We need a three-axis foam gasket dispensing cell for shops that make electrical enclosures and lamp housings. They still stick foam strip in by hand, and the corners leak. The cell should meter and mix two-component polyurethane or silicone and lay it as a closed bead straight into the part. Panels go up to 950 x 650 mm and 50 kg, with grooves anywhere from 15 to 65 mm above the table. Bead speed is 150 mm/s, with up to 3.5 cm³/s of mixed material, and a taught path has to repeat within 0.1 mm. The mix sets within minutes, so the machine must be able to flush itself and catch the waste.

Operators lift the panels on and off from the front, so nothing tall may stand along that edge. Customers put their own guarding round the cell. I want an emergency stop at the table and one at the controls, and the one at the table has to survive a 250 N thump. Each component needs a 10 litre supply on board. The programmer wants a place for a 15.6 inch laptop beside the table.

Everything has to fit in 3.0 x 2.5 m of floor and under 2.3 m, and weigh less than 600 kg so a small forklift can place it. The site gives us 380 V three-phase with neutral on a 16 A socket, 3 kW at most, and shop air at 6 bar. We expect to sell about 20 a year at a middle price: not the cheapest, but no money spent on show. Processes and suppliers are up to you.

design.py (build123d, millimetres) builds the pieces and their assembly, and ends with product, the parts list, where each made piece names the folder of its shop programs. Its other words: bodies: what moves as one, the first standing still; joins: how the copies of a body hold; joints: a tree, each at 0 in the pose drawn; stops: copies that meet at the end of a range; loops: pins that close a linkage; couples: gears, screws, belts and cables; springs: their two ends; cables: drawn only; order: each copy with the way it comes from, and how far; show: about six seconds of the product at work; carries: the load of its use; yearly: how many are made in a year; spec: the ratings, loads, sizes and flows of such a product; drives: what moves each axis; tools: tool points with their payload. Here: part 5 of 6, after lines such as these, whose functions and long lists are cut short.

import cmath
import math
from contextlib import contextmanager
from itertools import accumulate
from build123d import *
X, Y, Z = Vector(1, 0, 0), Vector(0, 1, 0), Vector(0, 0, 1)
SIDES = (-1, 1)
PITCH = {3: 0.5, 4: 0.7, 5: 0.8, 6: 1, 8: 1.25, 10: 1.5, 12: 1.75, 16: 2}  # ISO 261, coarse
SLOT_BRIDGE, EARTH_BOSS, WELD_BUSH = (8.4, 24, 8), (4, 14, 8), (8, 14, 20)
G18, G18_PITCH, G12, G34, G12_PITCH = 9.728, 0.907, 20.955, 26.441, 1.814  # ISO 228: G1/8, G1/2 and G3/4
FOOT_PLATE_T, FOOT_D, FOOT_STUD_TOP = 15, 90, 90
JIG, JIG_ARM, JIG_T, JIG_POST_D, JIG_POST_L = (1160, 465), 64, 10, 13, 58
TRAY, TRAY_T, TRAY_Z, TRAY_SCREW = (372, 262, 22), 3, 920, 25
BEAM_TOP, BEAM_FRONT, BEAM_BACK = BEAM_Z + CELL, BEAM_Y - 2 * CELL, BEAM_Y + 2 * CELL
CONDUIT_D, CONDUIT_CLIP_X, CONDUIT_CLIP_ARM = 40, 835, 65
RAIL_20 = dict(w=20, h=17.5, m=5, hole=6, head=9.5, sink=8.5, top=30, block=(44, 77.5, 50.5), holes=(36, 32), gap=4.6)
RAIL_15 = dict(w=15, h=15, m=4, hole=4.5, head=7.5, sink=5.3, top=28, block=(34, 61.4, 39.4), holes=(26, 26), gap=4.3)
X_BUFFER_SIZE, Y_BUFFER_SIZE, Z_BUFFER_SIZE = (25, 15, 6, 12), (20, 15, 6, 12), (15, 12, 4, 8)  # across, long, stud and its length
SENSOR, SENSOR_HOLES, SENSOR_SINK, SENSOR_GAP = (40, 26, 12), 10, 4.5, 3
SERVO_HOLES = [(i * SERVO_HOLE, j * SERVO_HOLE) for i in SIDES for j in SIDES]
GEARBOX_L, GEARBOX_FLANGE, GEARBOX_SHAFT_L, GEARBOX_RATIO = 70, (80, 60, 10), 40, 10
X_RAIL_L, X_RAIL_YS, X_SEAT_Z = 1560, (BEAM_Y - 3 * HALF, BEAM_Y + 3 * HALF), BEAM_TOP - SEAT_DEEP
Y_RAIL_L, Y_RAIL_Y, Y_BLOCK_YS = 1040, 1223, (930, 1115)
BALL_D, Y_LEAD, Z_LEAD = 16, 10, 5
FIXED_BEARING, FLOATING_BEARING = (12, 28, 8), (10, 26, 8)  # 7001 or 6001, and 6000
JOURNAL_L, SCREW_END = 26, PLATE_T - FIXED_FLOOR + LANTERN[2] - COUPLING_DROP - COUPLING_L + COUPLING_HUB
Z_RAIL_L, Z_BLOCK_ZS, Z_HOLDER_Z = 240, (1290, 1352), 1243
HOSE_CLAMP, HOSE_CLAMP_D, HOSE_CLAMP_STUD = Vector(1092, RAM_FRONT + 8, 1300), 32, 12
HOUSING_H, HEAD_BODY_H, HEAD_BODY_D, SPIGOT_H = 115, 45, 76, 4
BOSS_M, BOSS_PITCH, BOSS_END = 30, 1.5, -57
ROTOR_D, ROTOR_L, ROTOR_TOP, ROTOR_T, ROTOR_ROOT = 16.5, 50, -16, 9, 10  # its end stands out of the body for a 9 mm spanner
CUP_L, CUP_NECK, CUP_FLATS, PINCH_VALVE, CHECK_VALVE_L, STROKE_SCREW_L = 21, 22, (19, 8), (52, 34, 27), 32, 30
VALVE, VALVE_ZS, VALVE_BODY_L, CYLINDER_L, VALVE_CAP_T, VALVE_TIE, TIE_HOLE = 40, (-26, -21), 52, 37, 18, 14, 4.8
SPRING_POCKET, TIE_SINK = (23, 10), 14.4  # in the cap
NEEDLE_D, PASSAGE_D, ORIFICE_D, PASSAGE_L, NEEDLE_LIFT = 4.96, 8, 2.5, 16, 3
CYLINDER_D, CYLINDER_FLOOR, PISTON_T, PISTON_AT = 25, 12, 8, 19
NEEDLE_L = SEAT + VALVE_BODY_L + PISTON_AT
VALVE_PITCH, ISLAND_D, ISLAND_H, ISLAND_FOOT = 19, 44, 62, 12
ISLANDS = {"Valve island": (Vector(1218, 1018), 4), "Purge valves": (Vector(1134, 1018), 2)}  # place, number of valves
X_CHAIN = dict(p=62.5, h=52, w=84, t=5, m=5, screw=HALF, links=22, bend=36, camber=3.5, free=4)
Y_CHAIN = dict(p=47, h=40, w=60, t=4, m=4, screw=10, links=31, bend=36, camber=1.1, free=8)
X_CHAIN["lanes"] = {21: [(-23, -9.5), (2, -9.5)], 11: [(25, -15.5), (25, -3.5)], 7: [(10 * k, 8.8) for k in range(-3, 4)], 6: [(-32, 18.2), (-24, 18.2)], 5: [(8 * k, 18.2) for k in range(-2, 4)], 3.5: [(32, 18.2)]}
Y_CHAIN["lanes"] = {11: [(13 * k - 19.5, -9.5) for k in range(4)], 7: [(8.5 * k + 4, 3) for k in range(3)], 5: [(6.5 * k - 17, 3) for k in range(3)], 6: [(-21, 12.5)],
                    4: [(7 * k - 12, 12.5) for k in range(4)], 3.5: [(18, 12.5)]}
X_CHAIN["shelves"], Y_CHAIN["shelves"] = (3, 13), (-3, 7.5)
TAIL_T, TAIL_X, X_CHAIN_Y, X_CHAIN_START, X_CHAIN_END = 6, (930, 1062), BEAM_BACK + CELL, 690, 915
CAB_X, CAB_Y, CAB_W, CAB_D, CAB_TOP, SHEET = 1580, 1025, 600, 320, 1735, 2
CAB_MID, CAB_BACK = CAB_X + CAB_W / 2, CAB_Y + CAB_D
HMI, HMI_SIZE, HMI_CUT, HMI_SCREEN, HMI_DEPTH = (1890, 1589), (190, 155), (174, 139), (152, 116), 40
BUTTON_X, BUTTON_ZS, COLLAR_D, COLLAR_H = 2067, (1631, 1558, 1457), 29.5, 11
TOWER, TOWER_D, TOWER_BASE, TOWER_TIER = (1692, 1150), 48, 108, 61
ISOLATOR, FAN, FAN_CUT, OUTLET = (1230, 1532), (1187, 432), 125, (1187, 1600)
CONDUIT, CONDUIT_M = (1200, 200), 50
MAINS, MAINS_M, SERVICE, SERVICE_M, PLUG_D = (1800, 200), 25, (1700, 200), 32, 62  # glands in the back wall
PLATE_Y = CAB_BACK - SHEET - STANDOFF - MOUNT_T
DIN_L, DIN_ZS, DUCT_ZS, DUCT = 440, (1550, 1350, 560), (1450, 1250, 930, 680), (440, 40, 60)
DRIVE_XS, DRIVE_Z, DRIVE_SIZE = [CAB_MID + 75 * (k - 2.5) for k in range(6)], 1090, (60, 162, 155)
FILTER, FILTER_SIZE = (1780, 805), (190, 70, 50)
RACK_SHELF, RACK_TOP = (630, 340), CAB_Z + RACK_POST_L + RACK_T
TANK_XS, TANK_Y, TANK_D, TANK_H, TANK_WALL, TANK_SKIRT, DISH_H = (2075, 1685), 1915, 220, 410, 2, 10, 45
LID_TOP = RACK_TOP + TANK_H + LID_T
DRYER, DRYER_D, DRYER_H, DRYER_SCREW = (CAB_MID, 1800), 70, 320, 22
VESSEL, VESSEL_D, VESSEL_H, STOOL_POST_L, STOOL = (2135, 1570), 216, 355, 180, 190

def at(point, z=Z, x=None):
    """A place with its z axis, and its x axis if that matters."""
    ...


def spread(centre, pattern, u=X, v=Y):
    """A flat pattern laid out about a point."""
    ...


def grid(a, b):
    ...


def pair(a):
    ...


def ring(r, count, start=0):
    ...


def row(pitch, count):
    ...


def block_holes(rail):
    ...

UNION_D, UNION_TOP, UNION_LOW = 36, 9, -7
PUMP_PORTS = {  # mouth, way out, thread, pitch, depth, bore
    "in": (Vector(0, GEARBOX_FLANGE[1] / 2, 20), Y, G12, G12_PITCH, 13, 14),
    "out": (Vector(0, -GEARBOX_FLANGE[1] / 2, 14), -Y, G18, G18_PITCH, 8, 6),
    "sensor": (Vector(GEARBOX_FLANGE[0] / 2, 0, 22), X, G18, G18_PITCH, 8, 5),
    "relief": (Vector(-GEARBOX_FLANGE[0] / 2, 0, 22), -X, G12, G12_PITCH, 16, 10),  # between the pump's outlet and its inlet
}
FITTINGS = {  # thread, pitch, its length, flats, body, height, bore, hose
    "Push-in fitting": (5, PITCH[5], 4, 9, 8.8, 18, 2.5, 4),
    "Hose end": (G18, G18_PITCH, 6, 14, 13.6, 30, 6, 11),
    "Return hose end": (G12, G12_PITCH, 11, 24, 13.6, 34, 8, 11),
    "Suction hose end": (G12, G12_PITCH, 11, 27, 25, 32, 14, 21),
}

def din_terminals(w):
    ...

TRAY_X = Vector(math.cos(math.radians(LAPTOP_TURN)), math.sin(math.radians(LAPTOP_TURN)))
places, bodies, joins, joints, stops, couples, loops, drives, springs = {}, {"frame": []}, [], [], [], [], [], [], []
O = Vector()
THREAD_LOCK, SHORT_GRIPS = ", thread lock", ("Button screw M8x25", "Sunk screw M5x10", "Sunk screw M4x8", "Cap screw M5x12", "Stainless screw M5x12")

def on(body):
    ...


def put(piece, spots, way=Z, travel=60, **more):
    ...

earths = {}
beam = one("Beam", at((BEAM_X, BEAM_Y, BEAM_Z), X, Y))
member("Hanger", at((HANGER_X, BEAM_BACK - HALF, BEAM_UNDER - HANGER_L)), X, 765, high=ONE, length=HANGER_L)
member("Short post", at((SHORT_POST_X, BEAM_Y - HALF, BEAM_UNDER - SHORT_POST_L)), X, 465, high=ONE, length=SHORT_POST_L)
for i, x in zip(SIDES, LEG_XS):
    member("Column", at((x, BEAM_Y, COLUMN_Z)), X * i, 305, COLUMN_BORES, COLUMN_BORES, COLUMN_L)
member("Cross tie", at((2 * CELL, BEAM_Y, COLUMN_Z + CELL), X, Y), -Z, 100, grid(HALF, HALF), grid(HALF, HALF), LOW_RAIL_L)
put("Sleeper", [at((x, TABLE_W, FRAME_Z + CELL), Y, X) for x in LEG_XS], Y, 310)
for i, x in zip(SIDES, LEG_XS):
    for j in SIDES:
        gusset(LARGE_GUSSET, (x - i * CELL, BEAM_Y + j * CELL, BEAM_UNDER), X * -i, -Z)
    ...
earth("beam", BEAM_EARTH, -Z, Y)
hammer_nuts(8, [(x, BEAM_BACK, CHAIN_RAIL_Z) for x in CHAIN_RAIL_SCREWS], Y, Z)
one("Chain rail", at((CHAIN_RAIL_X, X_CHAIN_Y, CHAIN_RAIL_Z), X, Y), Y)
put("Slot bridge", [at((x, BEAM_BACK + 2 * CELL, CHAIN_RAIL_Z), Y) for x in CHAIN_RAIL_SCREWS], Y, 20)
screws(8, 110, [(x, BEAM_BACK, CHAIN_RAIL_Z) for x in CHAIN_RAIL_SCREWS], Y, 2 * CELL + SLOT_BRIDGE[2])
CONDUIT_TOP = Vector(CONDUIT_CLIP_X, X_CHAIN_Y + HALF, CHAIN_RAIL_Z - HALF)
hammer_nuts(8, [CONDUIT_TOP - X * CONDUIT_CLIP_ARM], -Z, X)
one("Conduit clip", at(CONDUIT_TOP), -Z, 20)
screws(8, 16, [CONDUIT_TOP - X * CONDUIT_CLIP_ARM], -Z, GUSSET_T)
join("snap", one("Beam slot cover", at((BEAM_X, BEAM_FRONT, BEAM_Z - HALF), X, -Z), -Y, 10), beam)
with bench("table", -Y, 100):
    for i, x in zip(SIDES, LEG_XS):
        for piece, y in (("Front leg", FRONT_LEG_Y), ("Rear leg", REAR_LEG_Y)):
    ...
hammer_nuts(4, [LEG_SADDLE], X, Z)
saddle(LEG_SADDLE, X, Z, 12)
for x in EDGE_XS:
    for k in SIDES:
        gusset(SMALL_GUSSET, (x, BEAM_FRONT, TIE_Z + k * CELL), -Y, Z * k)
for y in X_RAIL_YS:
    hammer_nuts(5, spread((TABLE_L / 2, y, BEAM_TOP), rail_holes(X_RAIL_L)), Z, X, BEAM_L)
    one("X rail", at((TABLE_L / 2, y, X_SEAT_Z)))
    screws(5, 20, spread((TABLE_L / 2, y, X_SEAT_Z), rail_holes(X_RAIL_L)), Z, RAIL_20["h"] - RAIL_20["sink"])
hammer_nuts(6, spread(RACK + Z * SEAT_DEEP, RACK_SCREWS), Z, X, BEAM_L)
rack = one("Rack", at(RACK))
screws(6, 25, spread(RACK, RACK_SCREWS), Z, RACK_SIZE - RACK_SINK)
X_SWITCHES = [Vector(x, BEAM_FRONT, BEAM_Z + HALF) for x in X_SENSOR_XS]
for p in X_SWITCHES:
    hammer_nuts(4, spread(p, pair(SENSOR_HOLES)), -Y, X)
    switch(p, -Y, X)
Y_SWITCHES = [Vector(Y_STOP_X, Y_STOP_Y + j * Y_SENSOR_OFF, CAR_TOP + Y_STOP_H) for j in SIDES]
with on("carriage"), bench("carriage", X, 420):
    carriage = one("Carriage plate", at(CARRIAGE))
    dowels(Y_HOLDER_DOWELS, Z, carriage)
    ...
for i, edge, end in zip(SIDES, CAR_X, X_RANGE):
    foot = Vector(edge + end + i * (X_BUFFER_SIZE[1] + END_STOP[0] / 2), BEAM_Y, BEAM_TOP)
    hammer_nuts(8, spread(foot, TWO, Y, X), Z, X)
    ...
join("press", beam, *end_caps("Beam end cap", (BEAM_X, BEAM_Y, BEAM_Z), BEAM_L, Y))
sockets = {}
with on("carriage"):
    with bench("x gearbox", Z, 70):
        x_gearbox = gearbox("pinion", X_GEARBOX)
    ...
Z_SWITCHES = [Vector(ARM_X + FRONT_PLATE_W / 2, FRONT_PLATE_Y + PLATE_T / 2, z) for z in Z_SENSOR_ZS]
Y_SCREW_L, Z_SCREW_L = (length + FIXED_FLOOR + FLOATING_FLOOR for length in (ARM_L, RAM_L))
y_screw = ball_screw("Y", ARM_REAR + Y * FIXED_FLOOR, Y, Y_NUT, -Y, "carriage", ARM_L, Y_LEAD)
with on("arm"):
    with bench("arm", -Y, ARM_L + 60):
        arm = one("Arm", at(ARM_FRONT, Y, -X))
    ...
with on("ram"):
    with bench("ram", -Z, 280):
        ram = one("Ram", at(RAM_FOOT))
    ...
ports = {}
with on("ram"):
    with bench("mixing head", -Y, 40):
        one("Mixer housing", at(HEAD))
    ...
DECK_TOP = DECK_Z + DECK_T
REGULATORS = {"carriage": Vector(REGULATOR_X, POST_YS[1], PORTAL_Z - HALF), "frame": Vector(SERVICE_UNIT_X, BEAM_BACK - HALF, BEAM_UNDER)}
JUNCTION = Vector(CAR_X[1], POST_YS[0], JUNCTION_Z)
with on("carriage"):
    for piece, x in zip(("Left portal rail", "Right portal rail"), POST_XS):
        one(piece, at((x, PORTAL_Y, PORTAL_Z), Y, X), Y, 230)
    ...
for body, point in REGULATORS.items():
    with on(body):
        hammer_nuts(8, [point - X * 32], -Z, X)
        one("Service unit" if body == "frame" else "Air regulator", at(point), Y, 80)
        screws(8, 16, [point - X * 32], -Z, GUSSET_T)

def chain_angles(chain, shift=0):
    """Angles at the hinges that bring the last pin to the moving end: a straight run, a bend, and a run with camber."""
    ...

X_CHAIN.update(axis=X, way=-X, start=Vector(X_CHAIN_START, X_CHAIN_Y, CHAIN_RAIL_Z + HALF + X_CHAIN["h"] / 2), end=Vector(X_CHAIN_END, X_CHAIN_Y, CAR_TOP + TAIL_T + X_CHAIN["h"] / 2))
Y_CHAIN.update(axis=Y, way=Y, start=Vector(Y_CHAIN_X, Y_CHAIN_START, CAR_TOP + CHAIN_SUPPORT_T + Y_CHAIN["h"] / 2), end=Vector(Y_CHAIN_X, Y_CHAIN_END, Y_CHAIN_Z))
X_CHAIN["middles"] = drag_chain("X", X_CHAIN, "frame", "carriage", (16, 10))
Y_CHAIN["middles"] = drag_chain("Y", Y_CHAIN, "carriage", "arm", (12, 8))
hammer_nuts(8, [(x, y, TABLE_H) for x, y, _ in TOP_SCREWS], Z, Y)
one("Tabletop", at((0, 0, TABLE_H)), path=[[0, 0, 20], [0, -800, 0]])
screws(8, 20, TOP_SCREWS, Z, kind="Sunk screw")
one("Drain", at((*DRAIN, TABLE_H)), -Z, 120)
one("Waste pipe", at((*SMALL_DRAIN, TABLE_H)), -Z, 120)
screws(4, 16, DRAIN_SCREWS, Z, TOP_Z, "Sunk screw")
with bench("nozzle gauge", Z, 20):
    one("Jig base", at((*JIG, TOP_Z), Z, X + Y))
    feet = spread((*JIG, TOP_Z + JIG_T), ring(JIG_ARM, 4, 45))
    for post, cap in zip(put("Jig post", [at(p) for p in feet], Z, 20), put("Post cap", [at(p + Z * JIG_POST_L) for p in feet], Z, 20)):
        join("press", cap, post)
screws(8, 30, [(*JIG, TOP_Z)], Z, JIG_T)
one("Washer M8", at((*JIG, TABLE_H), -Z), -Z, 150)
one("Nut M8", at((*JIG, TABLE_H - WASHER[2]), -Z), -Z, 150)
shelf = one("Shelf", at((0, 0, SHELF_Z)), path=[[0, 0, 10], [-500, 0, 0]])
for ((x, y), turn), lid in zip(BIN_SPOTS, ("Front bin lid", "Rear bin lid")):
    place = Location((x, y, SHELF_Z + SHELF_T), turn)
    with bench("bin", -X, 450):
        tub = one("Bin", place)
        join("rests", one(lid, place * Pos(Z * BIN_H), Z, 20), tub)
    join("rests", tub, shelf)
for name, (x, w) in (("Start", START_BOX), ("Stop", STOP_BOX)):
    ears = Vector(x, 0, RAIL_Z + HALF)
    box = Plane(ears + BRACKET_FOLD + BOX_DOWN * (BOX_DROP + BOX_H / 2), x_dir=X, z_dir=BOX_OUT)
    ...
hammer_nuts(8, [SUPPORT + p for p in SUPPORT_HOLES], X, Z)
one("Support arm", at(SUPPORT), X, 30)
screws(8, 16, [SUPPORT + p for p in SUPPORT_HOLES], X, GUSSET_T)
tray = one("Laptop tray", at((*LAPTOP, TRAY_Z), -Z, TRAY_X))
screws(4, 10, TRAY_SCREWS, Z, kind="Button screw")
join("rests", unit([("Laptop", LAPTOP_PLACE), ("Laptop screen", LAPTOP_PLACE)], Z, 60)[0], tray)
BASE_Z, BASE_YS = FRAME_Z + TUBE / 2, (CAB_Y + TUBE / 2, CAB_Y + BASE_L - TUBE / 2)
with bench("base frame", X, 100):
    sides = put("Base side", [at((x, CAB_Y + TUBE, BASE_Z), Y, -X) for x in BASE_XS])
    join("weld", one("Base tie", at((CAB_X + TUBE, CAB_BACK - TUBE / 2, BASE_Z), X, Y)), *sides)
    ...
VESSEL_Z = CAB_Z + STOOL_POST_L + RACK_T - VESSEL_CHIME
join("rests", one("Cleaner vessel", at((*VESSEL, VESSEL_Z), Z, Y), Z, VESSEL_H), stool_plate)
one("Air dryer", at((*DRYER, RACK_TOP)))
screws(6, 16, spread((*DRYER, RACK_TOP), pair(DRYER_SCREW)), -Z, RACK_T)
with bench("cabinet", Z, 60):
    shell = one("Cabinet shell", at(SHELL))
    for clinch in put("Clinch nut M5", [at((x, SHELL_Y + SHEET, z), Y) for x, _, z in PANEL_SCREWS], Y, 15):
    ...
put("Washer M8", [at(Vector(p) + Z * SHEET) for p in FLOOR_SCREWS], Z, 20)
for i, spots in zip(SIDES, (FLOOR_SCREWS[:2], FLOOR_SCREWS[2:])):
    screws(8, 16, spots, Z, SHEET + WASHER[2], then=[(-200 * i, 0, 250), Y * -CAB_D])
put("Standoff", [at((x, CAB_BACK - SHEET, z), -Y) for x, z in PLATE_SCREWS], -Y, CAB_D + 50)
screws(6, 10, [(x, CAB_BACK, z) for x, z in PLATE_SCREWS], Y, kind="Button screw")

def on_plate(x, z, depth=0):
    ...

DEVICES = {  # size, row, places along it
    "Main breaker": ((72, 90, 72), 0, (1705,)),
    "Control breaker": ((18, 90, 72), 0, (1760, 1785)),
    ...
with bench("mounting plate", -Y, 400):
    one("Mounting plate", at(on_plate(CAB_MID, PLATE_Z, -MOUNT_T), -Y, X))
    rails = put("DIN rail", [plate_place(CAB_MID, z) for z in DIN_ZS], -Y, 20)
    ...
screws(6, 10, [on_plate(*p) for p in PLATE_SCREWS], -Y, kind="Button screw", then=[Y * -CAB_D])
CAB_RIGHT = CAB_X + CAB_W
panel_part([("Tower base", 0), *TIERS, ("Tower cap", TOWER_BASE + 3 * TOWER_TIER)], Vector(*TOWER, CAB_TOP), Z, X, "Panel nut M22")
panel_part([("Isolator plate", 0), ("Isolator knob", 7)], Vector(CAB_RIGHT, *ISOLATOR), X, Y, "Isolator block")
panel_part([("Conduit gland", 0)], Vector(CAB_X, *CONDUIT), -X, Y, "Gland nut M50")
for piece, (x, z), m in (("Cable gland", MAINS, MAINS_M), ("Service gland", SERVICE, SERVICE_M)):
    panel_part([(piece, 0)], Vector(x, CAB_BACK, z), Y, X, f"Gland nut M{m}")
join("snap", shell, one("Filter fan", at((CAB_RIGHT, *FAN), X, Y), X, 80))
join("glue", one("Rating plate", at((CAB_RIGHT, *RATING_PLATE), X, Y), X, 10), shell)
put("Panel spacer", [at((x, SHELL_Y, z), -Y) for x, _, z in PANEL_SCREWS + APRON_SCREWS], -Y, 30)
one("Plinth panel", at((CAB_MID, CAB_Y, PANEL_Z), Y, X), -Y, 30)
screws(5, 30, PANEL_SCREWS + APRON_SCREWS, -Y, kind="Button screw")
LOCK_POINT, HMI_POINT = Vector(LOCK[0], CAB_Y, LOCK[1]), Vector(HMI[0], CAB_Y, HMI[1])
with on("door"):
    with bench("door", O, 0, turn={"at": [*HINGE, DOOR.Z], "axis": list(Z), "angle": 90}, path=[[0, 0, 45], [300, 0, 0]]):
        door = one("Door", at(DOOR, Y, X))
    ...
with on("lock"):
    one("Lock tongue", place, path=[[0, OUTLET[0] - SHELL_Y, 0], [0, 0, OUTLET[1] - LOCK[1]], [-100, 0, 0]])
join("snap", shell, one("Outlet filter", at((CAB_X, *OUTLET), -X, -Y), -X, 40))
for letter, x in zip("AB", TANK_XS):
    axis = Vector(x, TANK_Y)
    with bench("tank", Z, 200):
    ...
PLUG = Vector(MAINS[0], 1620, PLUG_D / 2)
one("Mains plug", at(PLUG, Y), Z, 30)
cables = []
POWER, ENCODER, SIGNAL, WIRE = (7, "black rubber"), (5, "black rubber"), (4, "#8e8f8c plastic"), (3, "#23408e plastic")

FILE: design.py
MAINS_WIRE, EARTH_WIRE, AIR, BLUE = (6, "black plastic"), (3.5, "#9bbf30 plastic"), (4, "#e9e9e6 plastic"), (6, "#2f78c0 plastic")
SUCTION_HOSE, FEED_HOSE, RETURN_HOSE = (21, "black rubber"), (11, "#e9e9e6 plastic"), (11, "black plastic")


def way_of(body, *points):
    """Points on one body; a point may carry its direction as a fourth entry."""
    return [(body, Vector(p[:3]), p[3] if len(p) > 3 else None) for p in points]


def back(route):
    return [(body, point, None if way is None else -way) for body, point, way in reversed(route)]


def out_of(port, straight=25):
    body, point, out = port
    return [port, (body, point + out * straight, out)]


def into(port, straight=25):
    return back(out_of(port, straight))


def cable(kind, *routes):
    through = [[body, [round(c, 1) for c in point]] + ([] if way is None else [[round(c, 3) for c in way.normalized()]]) for route in routes for body, point, way in route]
    cables.append({"d": kind[0], "finish": kind[1], "through": through})


def beside(route, u, v, side):
    """The route of one line in a bundle: u toward side, which turns with the bundle, and v square to it."""
    lane = []
    for k, (body, point, way) in enumerate(route):
        ahead = (route[min(k + 1, len(route) - 1)][1] - route[max(k - 1, 0)][1] if way is None else way).normalized()
        side = (side - ahead * side.dot(ahead)).normalized()
        lane.append((body, point + side * u + ahead.cross(side) * v, way))
    return lane


def through_chain(chain, lane, fixed, moving):
    u, v = lane
    across, out = chain["way"].cross(Z), -chain["way"]
    links = [(body, middle + across * u + inward * v, ahead) for body, middle, ahead, inward in chain["middles"]]
    return [(fixed, chain["start"] + out * (0.8 * chain["p"]) + across * u + Z * v, -out), *links, (moving, chain["end"] + out * (0.8 * chain["p"]) + across * u - Z * v, out)]


def free_lanes(lanes):
    return {d: list(spots) for d, spots in lanes.items()}


X_LANES, Y_LANES = free_lanes(X_CHAIN["lanes"]), free_lanes(Y_CHAIN["lanes"])
CONDUIT_LANES = {7: [(0, 0)] + ring(7.3, 6), 5: ring(11.5, 6, 30), 3.5: pair(13.2)}
HOSE_LANES = {21: pair(11.5), 11: [(0, -13), (0, 13)], 6: [(-10.5, 15)]}
DOWNPIPE_LANES = {11: pair(5.7), 6: [(0, 7)], 4: [(u, -7.5) for u, _ in row(4.5, 4)]}
ARCH_LANES = {11: grid(5.6, 5.6), 7: [(12.8, 0)], 6: [(0, 12.2)], 5: [(0, -11.4)], 4: [(0, 0), (-11, 0), (-14, 3)]}
CONDUIT_WAY = way_of("frame", (*CONDUIT_TOP, -Z), (*(CONDUIT_TOP - Z * 40), -Z), (888, 1142, 530), (1010, 1165, 305), (1235, 1190, 198), (1300, 1194, 184), (1390, 1198, 150), (CAB_X - 48, *CONDUIT, X))
IN_CONDUIT = CONDUIT_WAY + way_of("frame", (CAB_X + 16, *CONDUIT, X), (1680, 1170, 300))
HOSE_WAY = way_of("frame", (900, 1112, 800, Vector(0.2, 0.1, -1)), (945, 1160, 590), (1035, 1215, 370), (1195, 1242, 232), (1323, 1250, 205), (1470, 1290, 205), (1545, 1420, 215, Y))
RISER = way_of("carriage", (1038, X_CHAIN_Y, 1258, Z), (1038, X_CHAIN_Y, 1375, Z), (1125, X_CHAIN_Y, 1462, X))
DOWNPIPE = way_of("carriage", (1096, 1130, 1192), (1064, 1076, 1240), (1046, 1059, 1325, Z), (1105, 1064, 1398, X))
TIES = way_of("ram", (1008, 640, 1600, Vector(-1, -0.6, 0)), (942, 592, 1490, -Z), (1008, 585, 1368, Vector(1, 0.4, -0.8)))
ARCH = way_of("arm", (1100, 692, 1385, Z), (1095, 685, 1505, Z)) + TIES + way_of("ram", *[(*(HOSE_CLAMP + Z * k), -Z) for k in (12, -12)])
with on("ram"):
    put("Cable tie", [at(point, way) for _, point, way in TIES], in_place="tied")
LEVEL, UP, OVER_THE_ARM = 0, 2, 3  # how far a line follows the riser
FROM_THE_LEFT, FROM_THE_DECK = 3, 4  # and the downpipe


def trunk(kind):
    """From the cabinet or the tanks to the X chain's fixed end."""
    way, lanes = (IN_CONDUIT, CONDUIT_LANES) if kind[0] in CONDUIT_LANES else (HOSE_WAY, HOSE_LANES)
    return back(beside(way, *lanes[kind[0]].pop(0), Y))


def x_chain(kind, rise, lead=None):
    """Along the trunk, or a lead of its own, and through the X chain onto the carriage."""
    u, v = lane = X_LANES[kind[0]].pop(0 if rise else -1)
    return (lead or trunk(kind)) + through_chain(X_CHAIN, lane, "frame", "carriage") + beside(RISER, u, -v, Y)[:rise]


def y_chain(kind, downpipe=0, arch=False):
    """Down so many points of the downpipe, through the Y chain, and over the arch to the ram."""
    lane = Y_LANES[kind[0]].pop(0)
    from_the_deck = back(beside(DOWNPIPE, *DOWNPIPE_LANES[kind[0]].pop(0), X)[:downpipe]) if downpipe else []
    return from_the_deck + through_chain(Y_CHAIN, lane, "carriage", "arm") + (beside(ARCH, *ARCH_LANES[kind[0]].pop(0), X) if arch else [])


def moved(port, by):
    return port[0], port[1] + Vector(by), port[2]


def socket(motor, k):
    body, point, out = sockets[motor][k]
    return into((body, point, -out), 30)


def drive_plug(n, k):
    """Motor, encoder and supply plugs of the nth drive."""
    return "frame", on_plate(DRIVE_XS[n] + 12, DRIVE_Z + 50 * (k - 1), DRIVE_SIZE[2] + 9), -Y


def terminal(piece, side, n=0, copy=0):
    """The nth terminal from the left, above or below."""
    (w, h, depth), k, xs = DEVICES[piece]
    return "frame", on_plate(xs[copy] + din_terminals(w)[n][0], DIN_ZS[k] + side * 0.38 * h, 0.7 * depth - 4), -Y


def to_duct(port, toward):
    """From a terminal over its device into the nearest duct."""
    _, point, _ = port
    z = min(DUCT_ZS, key=lambda duct: abs(duct - point.Z))
    crest = max((PLATE_Y - point.Y) / 0.7, 70) + 22
    return [port, ("frame", on_plate(point.X + toward * 10, (point.Z + z) / 2, min(crest, 200)), None), ("frame", on_plate(point.X + toward * 60, z, 40), X * toward)]


def to_side(port, toward=-1):
    route = to_duct(port, toward)
    return route + [("frame", on_plate(CAB_MID + toward * (DUCT[0] / 2 + 2), route[-1][1].Z, 40), X * toward)]


def upright(a, b, toward=-1):
    """Between two heights along the plate's edge."""
    way = Z if b > a else -Z
    return [("frame", on_plate(CAB_MID + toward * 255, z, 40), way) for z in (a + way.Z * 35, b - way.Z * 35)]


def wire(kind, a, b):
    first, last = to_side(a), to_side(b)
    if abs(first[-1][1].Z - last[-1][1].Z) < 1:
        cable(kind, [a, ("frame", (a[1] + b[1]) / 2 - Y * 70, None)], back([b]))
    else:
        cable(kind, first, upright(first[-1][1].Z, last[-1][1].Z), back(last))


def wire_out(kind, a, toward, *route):
    """From a terminal along the plate's edge to something on the cabinet's walls."""
    first = to_side(a, toward)
    cable(kind, first, upright(first[-1][1].Z, route[0][0][1].Z, toward)[:1], *route)


# ---- Motors, and the carriage's multicore
JUNCTION_REAR, JUNCTION_TOP = (("carriage", JUNCTION + X * 24 + out * 49, out) for out in (Y, Z))
cable((CONDUIT_D, "black plastic"), CONDUIT_WAY)
cable(POWER, out_of(terminal("Terminal strip", -1, 0), 20), way_of("frame", (1850, 1200, 420)), x_chain(POWER, OVER_THE_ARM),
      way_of("carriage", (1245, 1078, 1368), (1305, 1078, 1330), (1360, 1040, 1270)), into(JUNCTION_REAR, 40))
RISES = {"pinion": OVER_THE_ARM, "Y": LEVEL, "Z": LEVEL, "mixer": LEVEL, "pump A": UP, "pump B": OVER_THE_ARM}
for n, (motor, rise) in enumerate(RISES.items()):
    for k, kind in enumerate((POWER, ENCODER)):
        start = out_of(drive_plug(n, k), 4 + 16 * k) + way_of("frame", (DRIVE_XS[n] + 12, 1105 - 16 * k, 960, -Z), (DRIVE_XS[n], 1130, 600, -Z))
        route = x_chain(kind, rise)
        _, end, _ = sockets[motor][k]
        if motor == "pinion":
            route += way_of("carriage", (1245, 1088 + 7 * k, 1368), (1305, 1088 + 7 * k, 1322), (1346, 1030, 1235 + 10 * k), (1338, end.Y + 16, end.Z - 52))
        elif motor == "Y":
            route += y_chain(kind) + way_of("arm", (1110, 714 - 8 * k, 1355, Z), (1138, 748, 1388 + 8 * k), (1188, 785, 1342), (1196 + 9 * k, 865, 1272, Y), (1196 + 9 * k, 1560, 1271, Y), (end.X, 1730, 1272, Y))
        elif motor == "Z":
            route += y_chain(kind) + way_of("arm", (1119, 672 + 8 * k, 1400)) + way_of("ram", (1118, end.Y, 1540, Z))
        elif motor == "mixer":
            route += y_chain(kind, arch=True) + way_of("ram", (1100, 628, 1245), (end.X - 18, end.Y + 16, 1226 + 14 * k))
        else:
            route += way_of("carriage", (end.X - 15, 1050, 1510))
        cable(kind, start, route, socket(motor, k))


# ---- Switches, sensors and valves on the robot
def island_port(piece, n, upper=False):
    place, count = ISLANDS[piece]
    return "carriage", place + Vector(row(VALVE_PITCH, count)[n][0], ISLAND_D / 2 - 3, DECK_TOP + (45 if upper else 12)), Y


def island_plug(piece):
    return "carriage", ISLANDS[piece][0] + Vector(VALVE_PITCH / 2, -10, DECK_TOP + ISLAND_H - 1), Z


for j, p in zip(SIDES, Y_SWITCHES):
    cable(SIGNAL, out_of(moved(JUNCTION_REAR, (0, 0, -28 + j * 6))), way_of("carriage", (1346, 1040, 1200 + j * 4), (1300, 1060 + j * 6, 1250)),
          into(("carriage", p + Vector(0, -j * (SENSOR[0] / 2 - 3), SENSOR[2] - 1), Z), 10))
cable(SIGNAL, out_of(moved(JUNCTION_TOP, (0, 30, 0))), way_of("carriage", (1392, 930, 1420)), into(ports["pump B sensor"], 8))
cable(SIGNAL, out_of(moved(JUNCTION_TOP, (0, 10, 0))), way_of("carriage", (1342, 870, 1440), (1305, 905, 1500), (1240, 928, 1490), (1202, 955, 1462)), into(ports["pump A sensor"], 12))
for y, piece in ((-10, "Valve island"), (-30, "Purge valves")):
    cable(SIGNAL, out_of(moved(JUNCTION_TOP, (0, y, 0))), way_of("carriage", (1350, 930 + y, 1340), (1346, 1030, 1440 - y), (1290, 1056, 1520 - y), (island_plug(piece)[1].X + 22, 1026, 1530 - y)),
          into(island_plug(piece), 10))
Z_SWITCH_PORTS = [("arm", p + Vector(6, SENSOR[1] / 2 - 1, 0), Y) for p in Z_SWITCHES]
cable(SIGNAL, out_of(moved(JUNCTION_TOP, (12, 40, 0))), way_of("carriage", (1362, 950, 1340), (1352, 1045, 1440), (1290, 1072, 1492), (1180, 1072, 1436)), y_chain(SIGNAL, FROM_THE_DECK),
      way_of("arm", (1096, 718, 1352, Z), (1130, 760, 1400, X), (1215, 770, 1375, X)), into(Z_SWITCH_PORTS[1], 15))
cable(SIGNAL, out_of(moved(Z_SWITCH_PORTS[1], (0, 0, -12)), 5), way_of("arm", (1238, 750, 1290, -Z)), into(moved(Z_SWITCH_PORTS[0], (0, 0, 12)), 5))

# ---- Material, cleaner and air
TO_VALVE = {"A": way_of("ram", (1095, 605, 1235, Vector(0.1, -2, -1)), (1108, 575, 1195, Vector(0.3, 0, -1))),  # ahead of the carriage plate when the ram draws back
            "B": way_of("ram", (1098, 598, 1246), (1128, 526, 1240), (1190, 502, 1234, X), (1246, 535, 1205))}
FROM_PUMP = {"A": way_of("carriage", (1042, 862, 1456, -X), (1000, 905, 1478), (1000, 985, 1488), (1018, 1058, 1430)),
             "B": way_of("carriage", (1290, 858, 1485, Z), (1264, 890, 1545), (1212, 965, 1550), (1185, 1050, 1518), (1165, 1070, 1445))}
BEHIND_DECK = way_of("carriage", (1165, 1074, 1424))


def to_head(name, i, n):
    return beside(TO_VALVE[name[-1]], 0, 12 * i * (n - 1), Y) + into(ports[name], 20)


for n, (letter, i, x) in enumerate(zip("AB", SIDES, TANK_XS)):
    low_way = way_of("frame", (x, 1835, 212, -Y), (1900, 1670, 212), (1650, 1600, 212)) if letter == "A" else way_of("frame", (x, 1835, 212, -Y), (1600, 1640, 212))
    to_pump = way_of("carriage", (1205, X_CHAIN_Y + 2, 1462, X)) if n else way_of("carriage", (1052, 1084, 1432))
    cable(SUCTION_HOSE, [ports["outlet " + letter]], low_way, x_chain(SUCTION_HOSE, (UP, OVER_THE_ARM)[n]), to_pump, back([ports[f"pump {letter} in"]]))
    cable(FEED_HOSE, [ports[f"pump {letter} out"]], FROM_PUMP[letter], y_chain(FEED_HOSE, (FROM_THE_LEFT, FROM_THE_DECK)[n], arch=True), to_head("feed " + letter, i, 0))
    cable(RETURN_HOSE, out_of(ports[f"tank {letter} return"], 10), way_of("frame", (x + 5, 2030 - 14 * n, 1005), (1545, 2000 - 14 * n, 860, -Z), (1540, 1810 - 14 * n, 345), (1530, 1560, 205 + 26 * n, -Y)),
          x_chain(RETURN_HOSE, LEVEL), y_chain(RETURN_HOSE, arch=True), to_head("return " + letter, i, 1))
    cable(AIR, out_of(island_port("Valve island", n), 15), BEHIND_DECK, y_chain(AIR, FROM_THE_DECK, arch=True), to_head("air " + letter, i, 2))
cable(AIR, out_of(island_port("Valve island", 2), 15), BEHIND_DECK, y_chain(AIR, FROM_THE_DECK, arch=True), way_of("ram", (1085, 595, 1225), (1075, 535, 1120), (1085, 545, 1020)), into(ports["pinch"], 20))
cable(BLUE, out_of(island_port("Valve island", 3), 15), way_of("carriage", (1195, 1086, 1446, -X)), into(island_port("Purge valves", 1), 15))
cable(BLUE, out_of(island_port("Purge valves", 1, upper=True), 15), way_of("carriage", (1152, 1080, 1440)), y_chain(BLUE, FROM_THE_DECK, arch=True), way_of("ram", (1098, 590, 1230), (1125, 510, 1170), (1168, 480, 1112)),
      into(ports["purge"], 8))
VESSEL_PORTS = [("frame", Vector(VESSEL[0], VESSEL[1] + j * 36, VESSEL_Z + VESSEL_H + 57), Z) for j in SIDES]
cable(BLUE, out_of(VESSEL_PORTS[0]), way_of("frame", (2000, 1490, 740), (1800, 1480, 400), (1620, 1490, 250)), x_chain(BLUE, UP), way_of("carriage", (1090, 1088, 1430)), into(island_port("Purge valves", 0), 20))

SERVICE_UNIT = [("frame", REGULATORS["frame"] + Vector(u, v, -30), Y) for u, v in ((-12, 49), (2, 19), (12, 19))]
cable(BLUE, out_of(SERVICE_UNIT[0], 12), x_chain(BLUE, OVER_THE_ARM, way_of("frame", (1350, 1125, 970), (1180, 1085, 940, -X))), way_of("carriage", (1175, 1092, 1402)),
      into(("carriage", REGULATORS["carriage"] + Vector(-4, 19, -25), Y), 20))
cable(BLUE, out_of(("carriage", REGULATORS["carriage"] + Vector(19, 0, -25), X), 10), way_of("carriage", (1228, 1050, 1354), (1230, 1082, 1430)), into(island_port("Valve island", 1, upper=True), 15))
DRYER_PORTS = [("frame", p, Z) for p in spread((*DRYER, RACK_TOP + DRYER_H - 1), grid(18, 18))]
cable(BLUE, out_of(SERVICE_UNIT[1]), way_of("frame", (1480, 1380, 940), (1760, 1690, 860)), into(DRYER_PORTS[0]))
cable(BLUE, out_of(DRYER_PORTS[1]), way_of("frame", (1815, 1772, 865), (1685, 1755, 882)), into(ports["tank B air"], 30))
cable(BLUE, out_of(DRYER_PORTS[2]), way_of("frame", (1930, 1745, 855), (1990, 1760, 880)), into(ports["tank A air"], 30))
cable(BLUE, out_of(DRYER_PORTS[3]), way_of("frame", (1905, 1830, 900), (1950, 1880, 975)), into(ports["sparger"]))
cable(BLUE, out_of(SERVICE_UNIT[2]), way_of("frame", (1488, 1385, 965), (1950, 1580, 820)), into(VESSEL_PORTS[1]))

# ---- Leads through the service gland
SERVICE_LANES = ring(7.6, 9) + [(0, 0)]
SERVICE_WAY = way_of("frame", (SERVICE[0], CAB_BACK + 50, SERVICE[1], -Y), (SERVICE[0], CAB_BACK - 20, SERVICE[1], -Y), (1760, 1255, 270))
BEHIND_CABINET = way_of("frame", (1310, 1220, 178), (1440, 1250, 165), (1520, 1400, 160), (1640, 1455, 170, X))
UNDER_TABLE = way_of("frame", (1250, 210, 754, Y), (1250, 600, 754, Y), (1205, 675, 750), (1165, 745, 745, Y), (1165, 810, 740), (1168, 1060, 660), (1200, 1084, 480), (1215, 1080, 240), (1245, 1140, 166))


def service(kind, end, *routes, lane=0):
    cable(kind, *routes, beside(SERVICE_WAY, *SERVICE_LANES.pop(lane), X), into(end, 20))


def strip(n):
    return terminal("Terminal strip", -1, n)


service(SIGNAL, strip(1), out_of(ports["Start box"], 6), way_of("frame", (1146, -52, 778), (1142, -16, 745), (1160, 40, 748), (1178, 115, 752)), UNDER_TABLE, BEHIND_CABINET)
service(SIGNAL, strip(2), out_of(ports["Stop box"], 5), way_of("frame", (112, -62, 725), (190, 22, 755, X), (1080, 22, 755, X), (1165, 50, 754), (1175, 110, 753)), UNDER_TABLE, BEHIND_CABINET)
X_SWITCH_PORTS = [("frame", p + Vector(0, -5, 1 - SENSOR[1] / 2), -Z) for p in X_SWITCHES]
cable(SIGNAL, out_of(X_SWITCH_PORTS[0], 5), way_of("frame", (120, BEAM_FRONT - 3, 1010, X), (1325, BEAM_FRONT - 3, 1010, X)), into(moved(X_SWITCH_PORTS[1], (-8, 0, 0)), 5))
service(SIGNAL, strip(3), out_of(moved(X_SWITCH_PORTS[1], (8, 0, 0)), 40), way_of("frame", (1335, 890, 970), (1283, 905, 900, -Z), (1283, 905, 260, -Z), (1284, 1080, 165, Y)), BEHIND_CABINET)
service(SIGNAL, strip(8), out_of(("frame", REGULATORS["frame"] + Vector(-12, 37, -73), -Z), 15), way_of("frame", (1335, 1062, 860), (1283, 1045, 780, -Z), (1283, 1045, 270, -Z), (1290, 1120, 178)), BEHIND_CABINET)
SPIRAL_WRAP = way_of("frame", (1738, 548, 890, -Z), (1757, 560, 693), (1702, 640, 487), (1631, 740, 246), (1565, 790, 178), (1454, 900, 174), (1330, 1040, 195))
cable((12, "#b9bbb8 plastic"), SPIRAL_WRAP)
service((6, "#b9bbb8 plastic"), strip(4), way_of("frame", (1753, 512, TRAY_Z + 11, Z.cross(TRAY_X))), SPIRAL_WRAP, way_of("frame", (1310, 1150, 215)), BEHIND_CABINET[1:], lane=-1)
for n, (letter, x) in enumerate(zip("AB", TANK_XS)):
    service(SIGNAL, strip(5 + n), out_of(ports["probe " + letter]), way_of("frame", (x - 150, 1880, 930), (x - 160 if letter == "A" else 1548, 1720, 600), (1700, 1560, 250)))
FROM_AGITATOR = way_of("frame", (2150, 1860, 950), (2110, 1735, 880), (1900, 1690, 400), (1720, 1540, 245))
service((5, "black rubber"), strip(7), out_of(("frame", Vector(TANK_XS[0] + 68, TANK_Y, LID_TOP + 153), -Z), 20), FROM_AGITATOR)

# ---- Earth
EARTH_BAR = [terminal("Earth terminals", side, n) for side in SIDES for n in range(5)]
CORD = [("frame", PLUG + Y, -Y)] + way_of("frame", (MAINS[0], 1500, 130), (MAINS[0], CAB_BACK + 40, MAINS[1], -Y), (MAINS[0], CAB_BACK - 20, MAINS[1], -Y), (1960, 1250, 260, Vector(1, 0, 0.8)))
FILTER_PORTS = [("frame", on_plate(FILTER[0] + i * 80, FILTER[1] + i * 22, FILTER_SIZE[2] - 1), -Y) for i in SIDES]
cable(EARTH_WIRE, CORD, way_of("frame", (1990, 1230, 400)), into(EARTH_BAR[4], 20))
cable(EARTH_WIRE, out_of(EARTH_BAR[0], 20), way_of("frame", (1790, 1215, 420)), x_chain(EARTH_WIRE, LEVEL), way_of("carriage", (1020, 1128, 1166), (1078, 1075, 1164)), into(earths["carriage 0"], 15))
cable(EARTH_WIRE, out_of(EARTH_BAR[1], 20), way_of("frame", (1805, 1215, 420)), trunk(EARTH_WIRE), way_of("frame", (842, 1105, 950)), into(earths["beam"], 15))
cable(EARTH_WIRE, out_of(earths["carriage 1"], 15), way_of("carriage", (1116, 1085, 1170, Y)), y_chain(EARTH_WIRE), way_of("arm", (1120, 724, 1342), (1146, 745, 1376)), into(earths["arm 0"], 10))
cable(EARTH_WIRE, out_of(earths["arm 1"], 10), way_of("arm", (1165, 738, 1400)), way_of("ram", (1112, 724, 1450)), into(earths["ram"], 10))
service(EARTH_WIRE, EARTH_BAR[2], out_of(earths["tank"], 10), beside(FROM_AGITATOR[1:], 5, 0, X))
service(EARTH_WIRE, EARTH_BAR[3], out_of(earths["base frame"], 10), way_of("frame", (2040, 1390, 110), (1760, 1450, 170, -X)))
cable(EARTH_WIRE, out_of(EARTH_BAR[9], 20), way_of("frame", (1900, 1245, 470)), into(earths["plate"], 15))
cable(EARTH_WIRE, out_of(EARTH_BAR[8], 25), way_of("frame", (1900, 1235, 400)), into(earths["shell"], 15))
cable(EARTH_WIRE, out_of(EARTH_BAR[7], 30), way_of("frame", (2000, 1215, 480), (2060, 1150, 640), (2090, 1090, 580, -Z)), way_of("door", (2110, 1065, 400, -Z)), into(earths["door"], 15))
wire(EARTH_WIRE, EARTH_BAR[6], moved(FILTER_PORTS[0], (12, 0, 0)))
wire(EARTH_WIRE, EARTH_BAR[5], terminal("Power supply", -1))

# ---- In the cabinet
ISOLATOR_PORTS = [("frame", Vector(CAB_RIGHT - 50, ISOLATOR[0], ISOLATOR[1] + k * 29), Z * k) for k in SIDES]
cable((14, "black rubber"), CORD, way_of("frame", (2100, 1285, 480, Z), (2150, 1290, 800, Z), (2140, 1250, 1400, Z)), into(ISOLATOR_PORTS[0]))
cable(MAINS_WIRE, out_of(ISOLATOR_PORTS[1]), way_of("frame", (2060, 1195, 1660, -X), (1770, 1195, 1650, -X)), into(terminal("Main breaker", 1, 1), 20))
wire(MAINS_WIRE, terminal("Main breaker", -1, 1), terminal("Contactor", 1))
wire(MAINS_WIRE, terminal("Contactor", -1), terminal("Contactor", -1, copy=1))
wire(MAINS_WIRE, terminal("Contactor", 1, copy=1), FILTER_PORTS[0])
wire(MAINS_WIRE, FILTER_PORTS[1], drive_plug(0, 2))
for n in range(5):
    wire(MAINS_WIRE, moved(drive_plug(n, 2), (0, 0, -10)), drive_plug(n + 1, 2))
    wire(SIGNAL, moved(drive_plug(n, 2), (0, 0, 12)), moved(drive_plug(n + 1, 2), (0, 0, 12)))
wire(SIGNAL, terminal("Motion controller", -1, 1), moved(drive_plug(0, 2), (0, 0, 12)))
wire(WIRE, terminal("Main breaker", -1, 3), terminal("Control breaker", -1))
cable(WIRE, [terminal("Control breaker", 1)], way_of("frame", (1800, 1180, 1605)), back([terminal("Power supply", 1)]))
wire(WIRE, terminal("Contactor", 1, copy=1), terminal("Control breaker", -1, copy=1))
wire(WIRE, terminal("Control breaker", 1, copy=1), terminal("Agitator relay", 1))
wire(WIRE, terminal("Agitator relay", -1), terminal("Terminal strip", 1, 7))
wire(SIGNAL, terminal("Input and output module", -1), terminal("Agitator relay", 1))
for copy in range(2):
    wire(WIRE, terminal("Safety relay", -1, 3 + copy), terminal("Contactor", 1, 1, copy))
    wire(SIGNAL, moved(terminal("Contactor", 1, 1, copy), (7, 0, 0)), terminal("Safety relay", -1, 2))
SAFE_TORQUE_OFF = [moved(drive_plug(n, 1), (0, 0, 12)) for n in range(len(DRIVE_XS))]  # and the brake's 24 V at the Z drive
for a, b in zip([terminal("Safety relay", -1, 1)] + SAFE_TORQUE_OFF, SAFE_TORQUE_OFF):
    wire(SIGNAL, a, b)
wire(WIRE, terminal("Safety relay", 1, 2), terminal("Valve output module", 1))
wire(WIRE, terminal("Safety relay", 1, 3), terminal("Terminal strip", 1, 8))
wire(SIGNAL, terminal("Safety relay", 1, 4), terminal("Input and output module", 1, 2))
wire(SIGNAL, terminal("Motion controller", -1, 6), terminal("Valve output module", -1))
wire(POWER, terminal("Valve output module", -1, 1), terminal("Terminal strip", 1))
for copy in range(2):
    wire(SIGNAL, terminal("Power supply", -1, 1 + copy), terminal("DC breaker", 1, copy=copy))
for piece in ("Motion controller", "Input and output module", "Safety relay"):
    wire(SIGNAL, terminal("DC breaker", -1), terminal(piece, 1))
wire(SIGNAL, terminal("DC breaker", -1), terminal("Terminal strip", 1, 3))
wire(WIRE, terminal("DC breaker", -1, copy=1), terminal("Safety relay", 1, 1))
wire(SIGNAL, terminal("Motion controller", -1, 7), terminal("Input and output module", -1))
wire(POWER, terminal("Input and output module", -1, 2), terminal("Terminal strip", 1))
wire(SIGNAL, terminal("Safety relay", -1), terminal("Terminal strip", 1, 2))
wire(SIGNAL, terminal("Motion controller", -1, 3), terminal("Terminal strip", 1, 4))
AT_THE_HINGE = way_of("frame", (2120, 1180, 1020, -Y), (2108, 1095, 1110, Z)) + way_of("door", (2105, 1095, 1370, Z))  # a slack loop, from which the leads rise along the hinge
wire_out(POWER, terminal("Motion controller", -1, 5), 1, AT_THE_HINGE, way_of("door", (1960, 1100, 1450)), into(("door", HMI_POINT + Vector(0, HMI_DEPTH - 1, -40), Y)))
for z, source in zip(BUTTON_ZS, (terminal("Input and output module", -1, 3), terminal("Input and output module", -1, 1), terminal("Safety relay", -1))):
    wire_out(SIGNAL, source, 1, AT_THE_HINGE, way_of("door", (2100, 1110, z - 40)), into(("door", Vector(BUTTON_X, CAB_Y + 48, z), Y), 12))
wire_out(SIGNAL, terminal("Input and output module", 1, 1), -1, way_of("frame", (1635, 1220, 1620)), into(("frame", Vector(*TOWER, CAB_TOP - 1), -Z), 30))
wire_out(SIGNAL, terminal("Terminal strip", 1, 3), 1, way_of("frame", (2095, 1235, 520)), into(("frame", Vector(CAB_RIGHT - 59, *FAN), -X), 15))


# ======================================================================================================================
# ======================================================================================================================
show, pose = [], {"X": 0, "Y": 0, "mixer": 0, "pump A": 0, "pump B": 0, "agitator": 0}
CHAIN_STEPS, BEAD, BEAD_Z = (45, 24), [(-200, 100), (-700, 100), (-700, -400), (-200, -400), (-200, 100)], -70


def turn_on(seconds, dispensing):
    pose["agitator"] += 180 * seconds
    for joint, degrees in (("mixer", 1500), ("pump A", 600), ("pump B", 150)):
        pose[joint] += degrees * seconds * dispensing


def run(x, y, speed, dispensing=False):
    start = Vector(pose["X"], pose["Y"])
    way = Vector(x, y) - start
    count = math.ceil(max(abs(along) / most for along, most in zip(way, CHAIN_STEPS)))
    seconds = way.length / count / speed
    for k in range(count):
        pose["X"], pose["Y"], _ = start + way * ((k + 1) / count)
        turn_on(seconds, dispensing)
        move = dict(pose)
        for name, chain in (("X", X_CHAIN), ("Y", Y_CHAIN)):
            changes = [now - drawn for now, drawn in zip(chain_angles(chain, pose[name]), chain_angles(chain))]
            move.update({f"{name} link {n + 1}": change for n, change in enumerate(changes[:-chain["free"]])})
        show.append({"move": {joint: round(value, 3) for joint, value in move.items()}, "seconds": round(seconds, 3), "steady": True})


def needles(lift):
    show.append({"move": {"needle A": lift, "needle B": lift}, "seconds": 0.15})


needles(NEEDLE_LIFT)
turn_on(0.4, True)
show.append({"move": dict(pose), "seconds": 0.4, "steady": True})
needles(0)
run(*BEAD[0], 350)
show.append({"move": {"Z": BEAD_Z}, "seconds": 0.6})
needles(NEEDLE_LIFT)
for corner in BEAD[1:]:
    run(*corner, 250, dispensing=True)
needles(0)
show.append({"move": {"Z": 0}, "seconds": 0.6})
run(0, 0, 350)

# ======================================================================================================================
# Pieces
# ======================================================================================================================
pieces = {}
PROFILE, PLATE_ALLOY, SHEET_STEEL, MILD_STEEL = "aluminium 6063-T6", "aluminium 6061-T6", "steel DC01", "mild steel S235"
STAINLESS, HARD_STAINLESS = "stainless steel 304", "stainless steel 420"
SILVER, BLACK, CABINET_GREY = "#c9cbce anodised aluminium", "black anodised aluminium", "#d8dad9 paint"


def thread(male, d, start, end, pitch=None):
    return {"male": male, "d": d, "pitch": pitch or PITCH[d], "from": list(Vector(start)), "to": list(Vector(end))}


def stud(d, z0, z1, pitch=None):
    return [thread(True, d, Z * z0, Z * z1, pitch)]


def taps(d, points, way, pitch=None):
    return [thread(False, d, p, Vector(p) + way, pitch) for p in points]


def made(material, finish, *names, **more):
    for name in names:
        pieces[name] = {"folder": name.lower().replace(" ", "_"), "material": material, "finish": finish, **more}


def bought(sold_as, material, *parts):
    """Each part: name, finish, grams, and its threads if it has any."""
    for name, finish, grams, *threads in parts:
        pieces[name] = {"bought": sold_as, "material": material, "finish": finish, "grams": grams, **({"threads": threads[0]} if threads else {})}


made(PROFILE, SILVER, "Front leg", "Rear leg", "Low rail", "Low side rail", "Side rail", "Front rail", "Rear rail", "Bearer", "Tie", "Sleeper", "Column", "Cross tie", "Beam", "Chain rail", "Hanger",
     "Short post", "Portal post", "Left portal rail", "Right portal rail", "Portal tie", "Arm", "Ram")
made(PLATE_ALLOY, SILVER, "Foot plate", threads=taps(16, [O], Z * FOOT_PLATE_T))
made(PLATE_ALLOY, SILVER, "Valve cap", threads=taps(6, [Z * VALVE_CAP_T], Z * (SPRING_POCKET[1] - VALVE_CAP_T)))
made(PLATE_ALLOY, SILVER, "Deck", "Arm end plate", "Front plate", "Ram foot plate", "Y nut holder", "Z nut holder", "Lantern", "Stop bar", "Valve cylinder")
made(PLATE_ALLOY, BLACK, "Carriage plate", "End stop", "Pinion guard", "Tail plate", "Chain support", "Ram top plate", "Y stop", "Head bracket", "Mixer housing")
made(PLATE_ALLOY, BLACK, "Jig base", threads=taps(6, spread(O, ring(JIG_ARM, 4)), Z * JIG_T))
made(PLATE_ALLOY, BLACK, "Jig post", threads=stud(6, -2, -9))
made(PLATE_ALLOY, "aluminium", "Piston", threads=taps(4, [O], Z * PISTON_T))
made(MILD_STEEL, "blackened steel", "X flag", "Z flag", "Dog")
made("steel C45", "blackened steel", "Pinion")
made("steel C45", "bright steel", "Inner spacer", "Outer spacer")
made("phenolic laminate", "#e6e0cc plastic", "Tabletop")
made("plywood", "#ab9b78 wood", "Shelf")
made(MILD_STEEL, "black paint", "Chain bracket")
made("structural steel S355", "black paint", "Box bracket")
made(SHEET_STEEL, "white paint", "Laptop tray")
made(SHEET_STEEL, CABINET_GREY, "Cabinet shell", "Cabinet roof", "Cabinet floor", "Door", "Plinth panel")
made("galvanised steel DX51D", "zinc steel", "Mounting plate")
made(MILD_STEEL, CABINET_GREY, "Base end", "Base side", "Base tie", "Rack post", "Stool post", "Rack shelf", "Stool plate")
made(STAINLESS, "stainless steel", "Valve body", "Tank ring", "Tank boss", "Tank lid", "Agitator lid", "Paddle")
made(STAINLESS, "#1d2129 paint", "Tank shell", "Tank dish", inside="stainless steel")
made(STAINLESS, "stainless steel", "Head body", threads=stud(BOSS_M, -HEAD_BODY_H - 3, BOSS_END, BOSS_PITCH))
made(STAINLESS, "stainless steel", "Chamber cup", threads=stud(G18, -CUP_L - 2, -CUP_L - 8, G18_PITCH))
made(STAINLESS, "stainless steel", "Nozzle", threads=stud(G18, 2, 8, G18_PITCH))
made(STAINLESS, "stainless steel", "Union nut", threads=taps(BOSS_M, [-Z], Z * (UNION_TOP + 1), BOSS_PITCH))
made(HARD_STAINLESS, "stainless steel", "Mixer shaft", threads=stud(6, ROTOR_TOP - 2, ROTOR_TOP - 11))
made(STAINLESS, "stainless steel", "Mixer rotor", threads=taps(6, [O], Z * -13))
made(HARD_STAINLESS, "stainless steel", "Needle", threads=stud(4, NEEDLE_L + 1.5, NEEDLE_L + 7.5))
made("spring steel", "spring steel", "Valve spring")
made("phosphor bronze", "bronze", "Valve bush")
made(SHEET_STEEL, CABINET_GREY, "Lintel", "Apron", "Side lip", "Cross lip")
made(MILD_STEEL, CABINET_GREY, "Hoop post", "Vessel hoop")

STANDARDS = {"Cap screw": "ISO4762", "Button screw": "ISO7380", "Sunk screw": "ISO10642", "Set screw": "ISO4026", "Nut": "ISO4032", "Thin nut": "ISO4035", "Lock nut": "ISO4035", "Clinch nut": "CLINCH",
             "Stainless screw": "ISO4762", "Dowel": "ISO2338"}
for name in places:
    kind, _, size = name.removesuffix(THREAD_LOCK).rpartition(" ")
    if kind in STANDARDS:
        pieces[name] = {"bought": f"{STANDARDS[kind]} {size}", **({"material": "stainless steel 316"} if kind == "Stainless screw" else {})}
for m in (4, 5, 6, 8):
    bought(f"hammer nut for profile 45, slot 10, M{m}, steel", "mild steel", (f"Hammer nut M{m}", "zinc steel", 7, taps(m, [Z * 2.5], Z * -8.5)))
O_RINGS = {"Spigot O-ring": (11.5, 1.5), "Needle O-ring": (5, 1.5), "Piston O-ring": (21.5, 2), "Cup O-ring": (19, 1.5), "Lid O-ring": (230, 5), "Agitator O-ring": (40, 3)}
for name, (bore, cord) in O_RINGS.items():
    pieces[name] = {"bought": f"ORING {bore}x{cord}", "material": "rubber FKM"}
bought("large washer ISO 7093 M8", "mild steel", ("Washer M8", "zinc steel", 6))
bought("plain washer ISO 7089 M8", "mild steel", ("Plain washer M8", "zinc steel", 1.8))
bought("bonded seal G1/8, 10.4 x 15.9 x 2, self-centring, stainless with FKM lip, 400 bar", "stainless steel 316", ("Sealing washer", "stainless steel", 1.5))
bought("thick washer 8.4 x 24 x 8", "mild steel", ("Slot bridge", "zinc steel", 25))
bought("weld-on earth boss 14 x 8, tapped M4", MILD_STEEL, ("Earth boss", "bright steel", 9, taps(4, [O], Z * EARTH_BOSS[2])))
bought("weld-in bush 14 x 20, tapped M8", MILD_STEEL, ("Weld bush", "bright steel", 16, taps(8, [O], Z * WELD_BUSH[2])))
bought("clip for conduit 40, with foot", "PA6", ("Conduit clip", "black plastic", 30))
bought("shim ring 22 x 28, 0.3 to 0.7 thick", "spring steel", ("Bearing shim", "bright steel", 0.9))
bought("toothed lock washer DIN 6797 M4", "spring steel", ("Toothed washer M4", "zinc steel", 0.1))
bought("spacer sleeve 10 x 5.3, cut to length", "mild steel", ("Panel spacer", "zinc steel", 9))
bought("die-cast gusset for profile 45", "aluminium A380", ("Small gusset", "#8d9296 paint", 85))
bought("die-cast gusset for profile 45 x 90", "aluminium A380", ("Large gusset", "#77797a paint", 290))
bought("push-in end cap for profile 45 x 90", "PA6", ("Rail end cap", "black plastic", 15))
bought("push-in end cap for profile 90 x 180", "PA6", ("Beam end cap", "black plastic", 60))
bought("slot cover strip for slot 10, cut to length", "PVC", ("Table slot cover", "#b3182b plastic", 24), ("Beam slot cover", "#b3182b plastic", 33))
bought("machine foot M16, pad 90, 1000 kg", "mild steel", ("Table foot", "chrome", 620, stud(16, 35, FOOT_STUD_TOP)))
bought("machine foot M12, pad 62, 500 kg", "mild steel", ("Cabinet foot", "#38352f plastic", 150, stud(12, 33, BASE_Z)))
bought("ribbed plug for tube 50 x 50 x 3", "HDPE", ("Tube plug", "#d8dad9 plastic", 11))
for axis, (d, length, m, stud_l), grams in (("X", X_BUFFER_SIZE, 16), ("Y", Y_BUFFER_SIZE, 11), ("Z", Z_BUFFER_SIZE, 5)):
    bought(f"rubber stop buffer {d} x {length}, M{m} stud", "rubber", (axis + " buffer", "black rubber", grams, stud(m, 0, -stud_l)))
bought("die-cast corner bracket 35 for profile 45", "aluminium A380", ("Post gusset", "aluminium", 45))
bought("screw-on mount for cable ties", "PA6", ("Tie saddle", "black plastic", 2))
bought("cable tie 4.8 x 200", "PA6", ("Cable tie", "black plastic", 1))
bought("hose bundle clamp 32 with rubber lining, on a stand-off with M6 stud", "PA6-GF30", ("Hose clamp", "black plastic", 35, stud(6, 0, -HOSE_CLAMP_STUD)))
bought("soft push-on cap 13", "TPE", ("Post cap", "red plastic", 1))

bought(f"profile rail and carriage 20, rail {X_RAIL_L} long, 17.8 kN", "bearing steel", ("X rail", "ground steel", 3450))
bought(f"profile rail and carriage 20, rail {Y_RAIL_L} long, 17.8 kN", "bearing steel", ("Y rail", "ground steel", 2300))
bought(f"profile rail and carriage 15, rail {Z_RAIL_L} long, 11.4 kN", "bearing steel", ("Z rail", "ground steel", 350))
for size, rail, grams, rating in ((20, RAIL_20, 300, 17.8), (15, RAIL_15, 180, 11.4)):
    bought(f"carriage block for profile rail {size}, {rating} kN", "bearing steel", (f"Size {size} block", "ground steel", grams, taps(rail["m"], spread(Z * rail["top"], block_holes(rail)), Z * -(rail["m"] + 1))))
bought("gear rack module 2, 24 x 24, induction hardened, drilled", "steel C45", ("Rack", "blackened steel", 5450))
for axis, lead, length, grams in (("Y", Y_LEAD, Y_SCREW_L, 1540), ("Z", Z_LEAD, Z_SCREW_L, 620)):
    bought(f"ball screw and nut 16 x {lead}, thread {length} long, ends machined", "bearing steel", (axis + " ball screw", "bright steel", grams, stud(12, 2 * FIXED_BEARING[2] - 1, JOURNAL_L, 1)),
           (axis + " ball nut", "grey steel", 230))
for name, sold_as, grams in (("Thrust bearing", "angular contact ball bearing 7001, 12 x 28 x 8, for mounting in pairs", 21), ("Mixer bearing", "BEARING 6001", 21), ("End bearing", "BEARING 6000", 19)):
    bought(sold_as, "bearing steel", (name + " inner ring", "ground steel", 7), (name + " outer ring", "ground steel", grams - 7))
bought("shaft circlip DIN 471 10 x 1, groove 9.6 x 1.1", "spring steel", ("Circlip", "blackened spring steel", 0.4))
bought("bore circlip DIN 472 22 x 1, groove 23 x 1.1", "spring steel", ("Bore circlip", "blackened spring steel", 1))
bought("jaw coupling 30 x 35 with clamp hubs 10 and 14, 7.4 N m", "aluminium", ("Coupling hub 10", "aluminium", 23), ("Coupling hub 14", "aluminium", 21), ("Coupling spider", "red plastic", 4))
for kind, sold_as, grams in (("200 W", "200 W, 0.64 N m", 1200), ("400 W", "400 W, 1.27 N m", 1600), ("short", "400 W, 1.27 N m, short case", 1400),
                             ("brake", "400 W, 1.27 N m, with 24 V holding brake 1.3 N m", 2000)):
    bought(f"AC servo motor 230 V {sold_as}, 3000 rpm, frame 60, 17-bit encoder", "aluminium", (f"Servo {kind}", "#1c1d20 paint", grams - 70), (f"Servo {kind} rotor", "bright steel", 70))
bought("planetary gearbox 10:1, frame 60, 25 N m, backlash 5 minutes of arc, with slotted flange and clamp hub for shaft 14", "steel", ("Gearbox", "aluminium", 790, taps(5, spread(Z * GEARBOX_L, SERVO_HOLES), Z * -14)), ("Gearbox input", "bright steel", 100),
       ("Gearbox output", "bright steel", 110))
bought("gear metering pump 1.2 cm3 a turn, 100 bar, with a cavity for a bypass valve from outlet to inlet", "stainless steel",
       ("Metering pump", "stainless steel", 1350, [t for mouth, out, d, pitch, depth, _ in PUMP_PORTS.values() for t in taps(d, [mouth], out * -depth, pitch)]), ("Metering pump gear", "bright steel", 100))
bought("cartridge relief valve G1/2, set to 45 bar, 1 litre a minute of viscous resin", "stainless steel 316", ("Bypass valve", "stainless steel", 110, stud(G12, 0, -15, G12_PITCH)))
bought("inductive limit switch 24 V, PNP, flat, range 5 mm", "PBT", ("Limit switch", "#c9c9c4 plastic", 30))
bought("inductive limit switch 24 V, PNP, flat, range 5 mm, senses from its side", "PBT", ("Side limit switch", "#c9c9c4 plastic", 30))
for name, chain, grams in (("X", X_CHAIN, 98), ("Y", Y_CHAIN, 38)):
    bought(f"drag chain {chain['h']} x {chain['w']}, pitch {chain['p']}, with shelves, end links and strain relief clamps", "PA6-GF30", (name + " chain pin", "#e3cf2a plastic", 1),
           (name + " chain clamp", "black plastic", grams // 4),
           *[(f"{name} chain {part}", "black plastic", grams) for part in ("link", "fixed end", "moving end")])

for name, sold_as, grams in (("Push-in fitting", "push-in fitting M5 for tube 4, 16 bar", 5), ("Hose end", "swivel hose end G1/8, crimped on convoluted PTFE hose 8, 100 bar", 24),
                             ("Return hose end", "swivel hose end G1/2, crimped on convoluted PTFE hose 8, 100 bar", 60), ("Suction hose end", "swivel hose end G1/2, crimped on hose 16, 16 bar", 70)):
    d, pitch, reach, *_ = FITTINGS[name]
    bought(sold_as + ", stainless, with captive seal ring", "stainless steel 316", (name, "stainless steel", grams, stud(d, 0, -reach, pitch)))
bought("check valve G1/8 for tube 6, stainless, 100 bar, with captive seal ring", "stainless steel 316", ("Check valve", "stainless steel", 30, stud(G18, 0, -6, G18_PITCH)))
bought("pinch valve G1/8, bore 5, opened by air and shut by a spring, sleeve backed by a steel body, 50 bar", "stainless steel 316", ("Pinch valve", "#e8e6df plastic", 110,
       taps(G18, [O, Z * (9 - PINCH_VALVE[2])], Z * -9, G18_PITCH) + taps(5, [(-PINCH_VALVE[0] / 2, 0, -PINCH_VALVE[2] / 2)], X * 6)))
bought("rotary shaft seal 12 x 22 x 7, spring-loaded PTFE lip in an FKM jacket with a steel back, closed face, 50 bar", "rubber FKM", ("Shaft seal", "#4a3a30 rubber", 5))
bought("rod seal 5 x 9 x 4, PTFE scraping lip in an FKM U-cup, 100 bar", "rubber FKM", ("Rod seal", "#4a3a30 rubber", 0.3))
bought("knurled adjusting screw M6 x 30", "stainless steel", ("Stroke screw", "black plastic", 12, stud(6, 0, -STROKE_SCREW_L)))
bought("pressure sensor G1/8, 0 to 60 bar, 24 V, 4 to 20 mA", "stainless steel 316", ("Pressure sensor", "black plastic", 90, stud(G18, 0, -7, G18_PITCH)))
bought("solenoid valve island, four 3/2 valves, vented without power, 24 V 2 W each", "aluminium", ("Valve island", "#9fb0c4 plastic", 420))
bought("solenoid valve block, two 2/2 valves for solvent and air with one outlet, shut without power, 24 V 4 W each", "stainless steel 316", ("Purge valves", "#9fb0c4 plastic", 380))
bought("air filter regulator with gauge and bracket, 10 bar", "aluminium", ("Air regulator", "#8c8f91 paint", 260))
bought("air filter regulator with gauge, bracket, inlet plug 7.2 and a dump valve 24 V 2 W that vents without power, 10 bar", "aluminium", ("Service unit", "#8c8f91 paint", 420))
bought("desiccant air dryer, dew point -40 C, 10 bar, one inlet and three outlets for tube 6", "aluminium", ("Air dryer", "aluminium", 1600, taps(6, spread(O, pair(DRYER_SCREW)), Z * 14)))
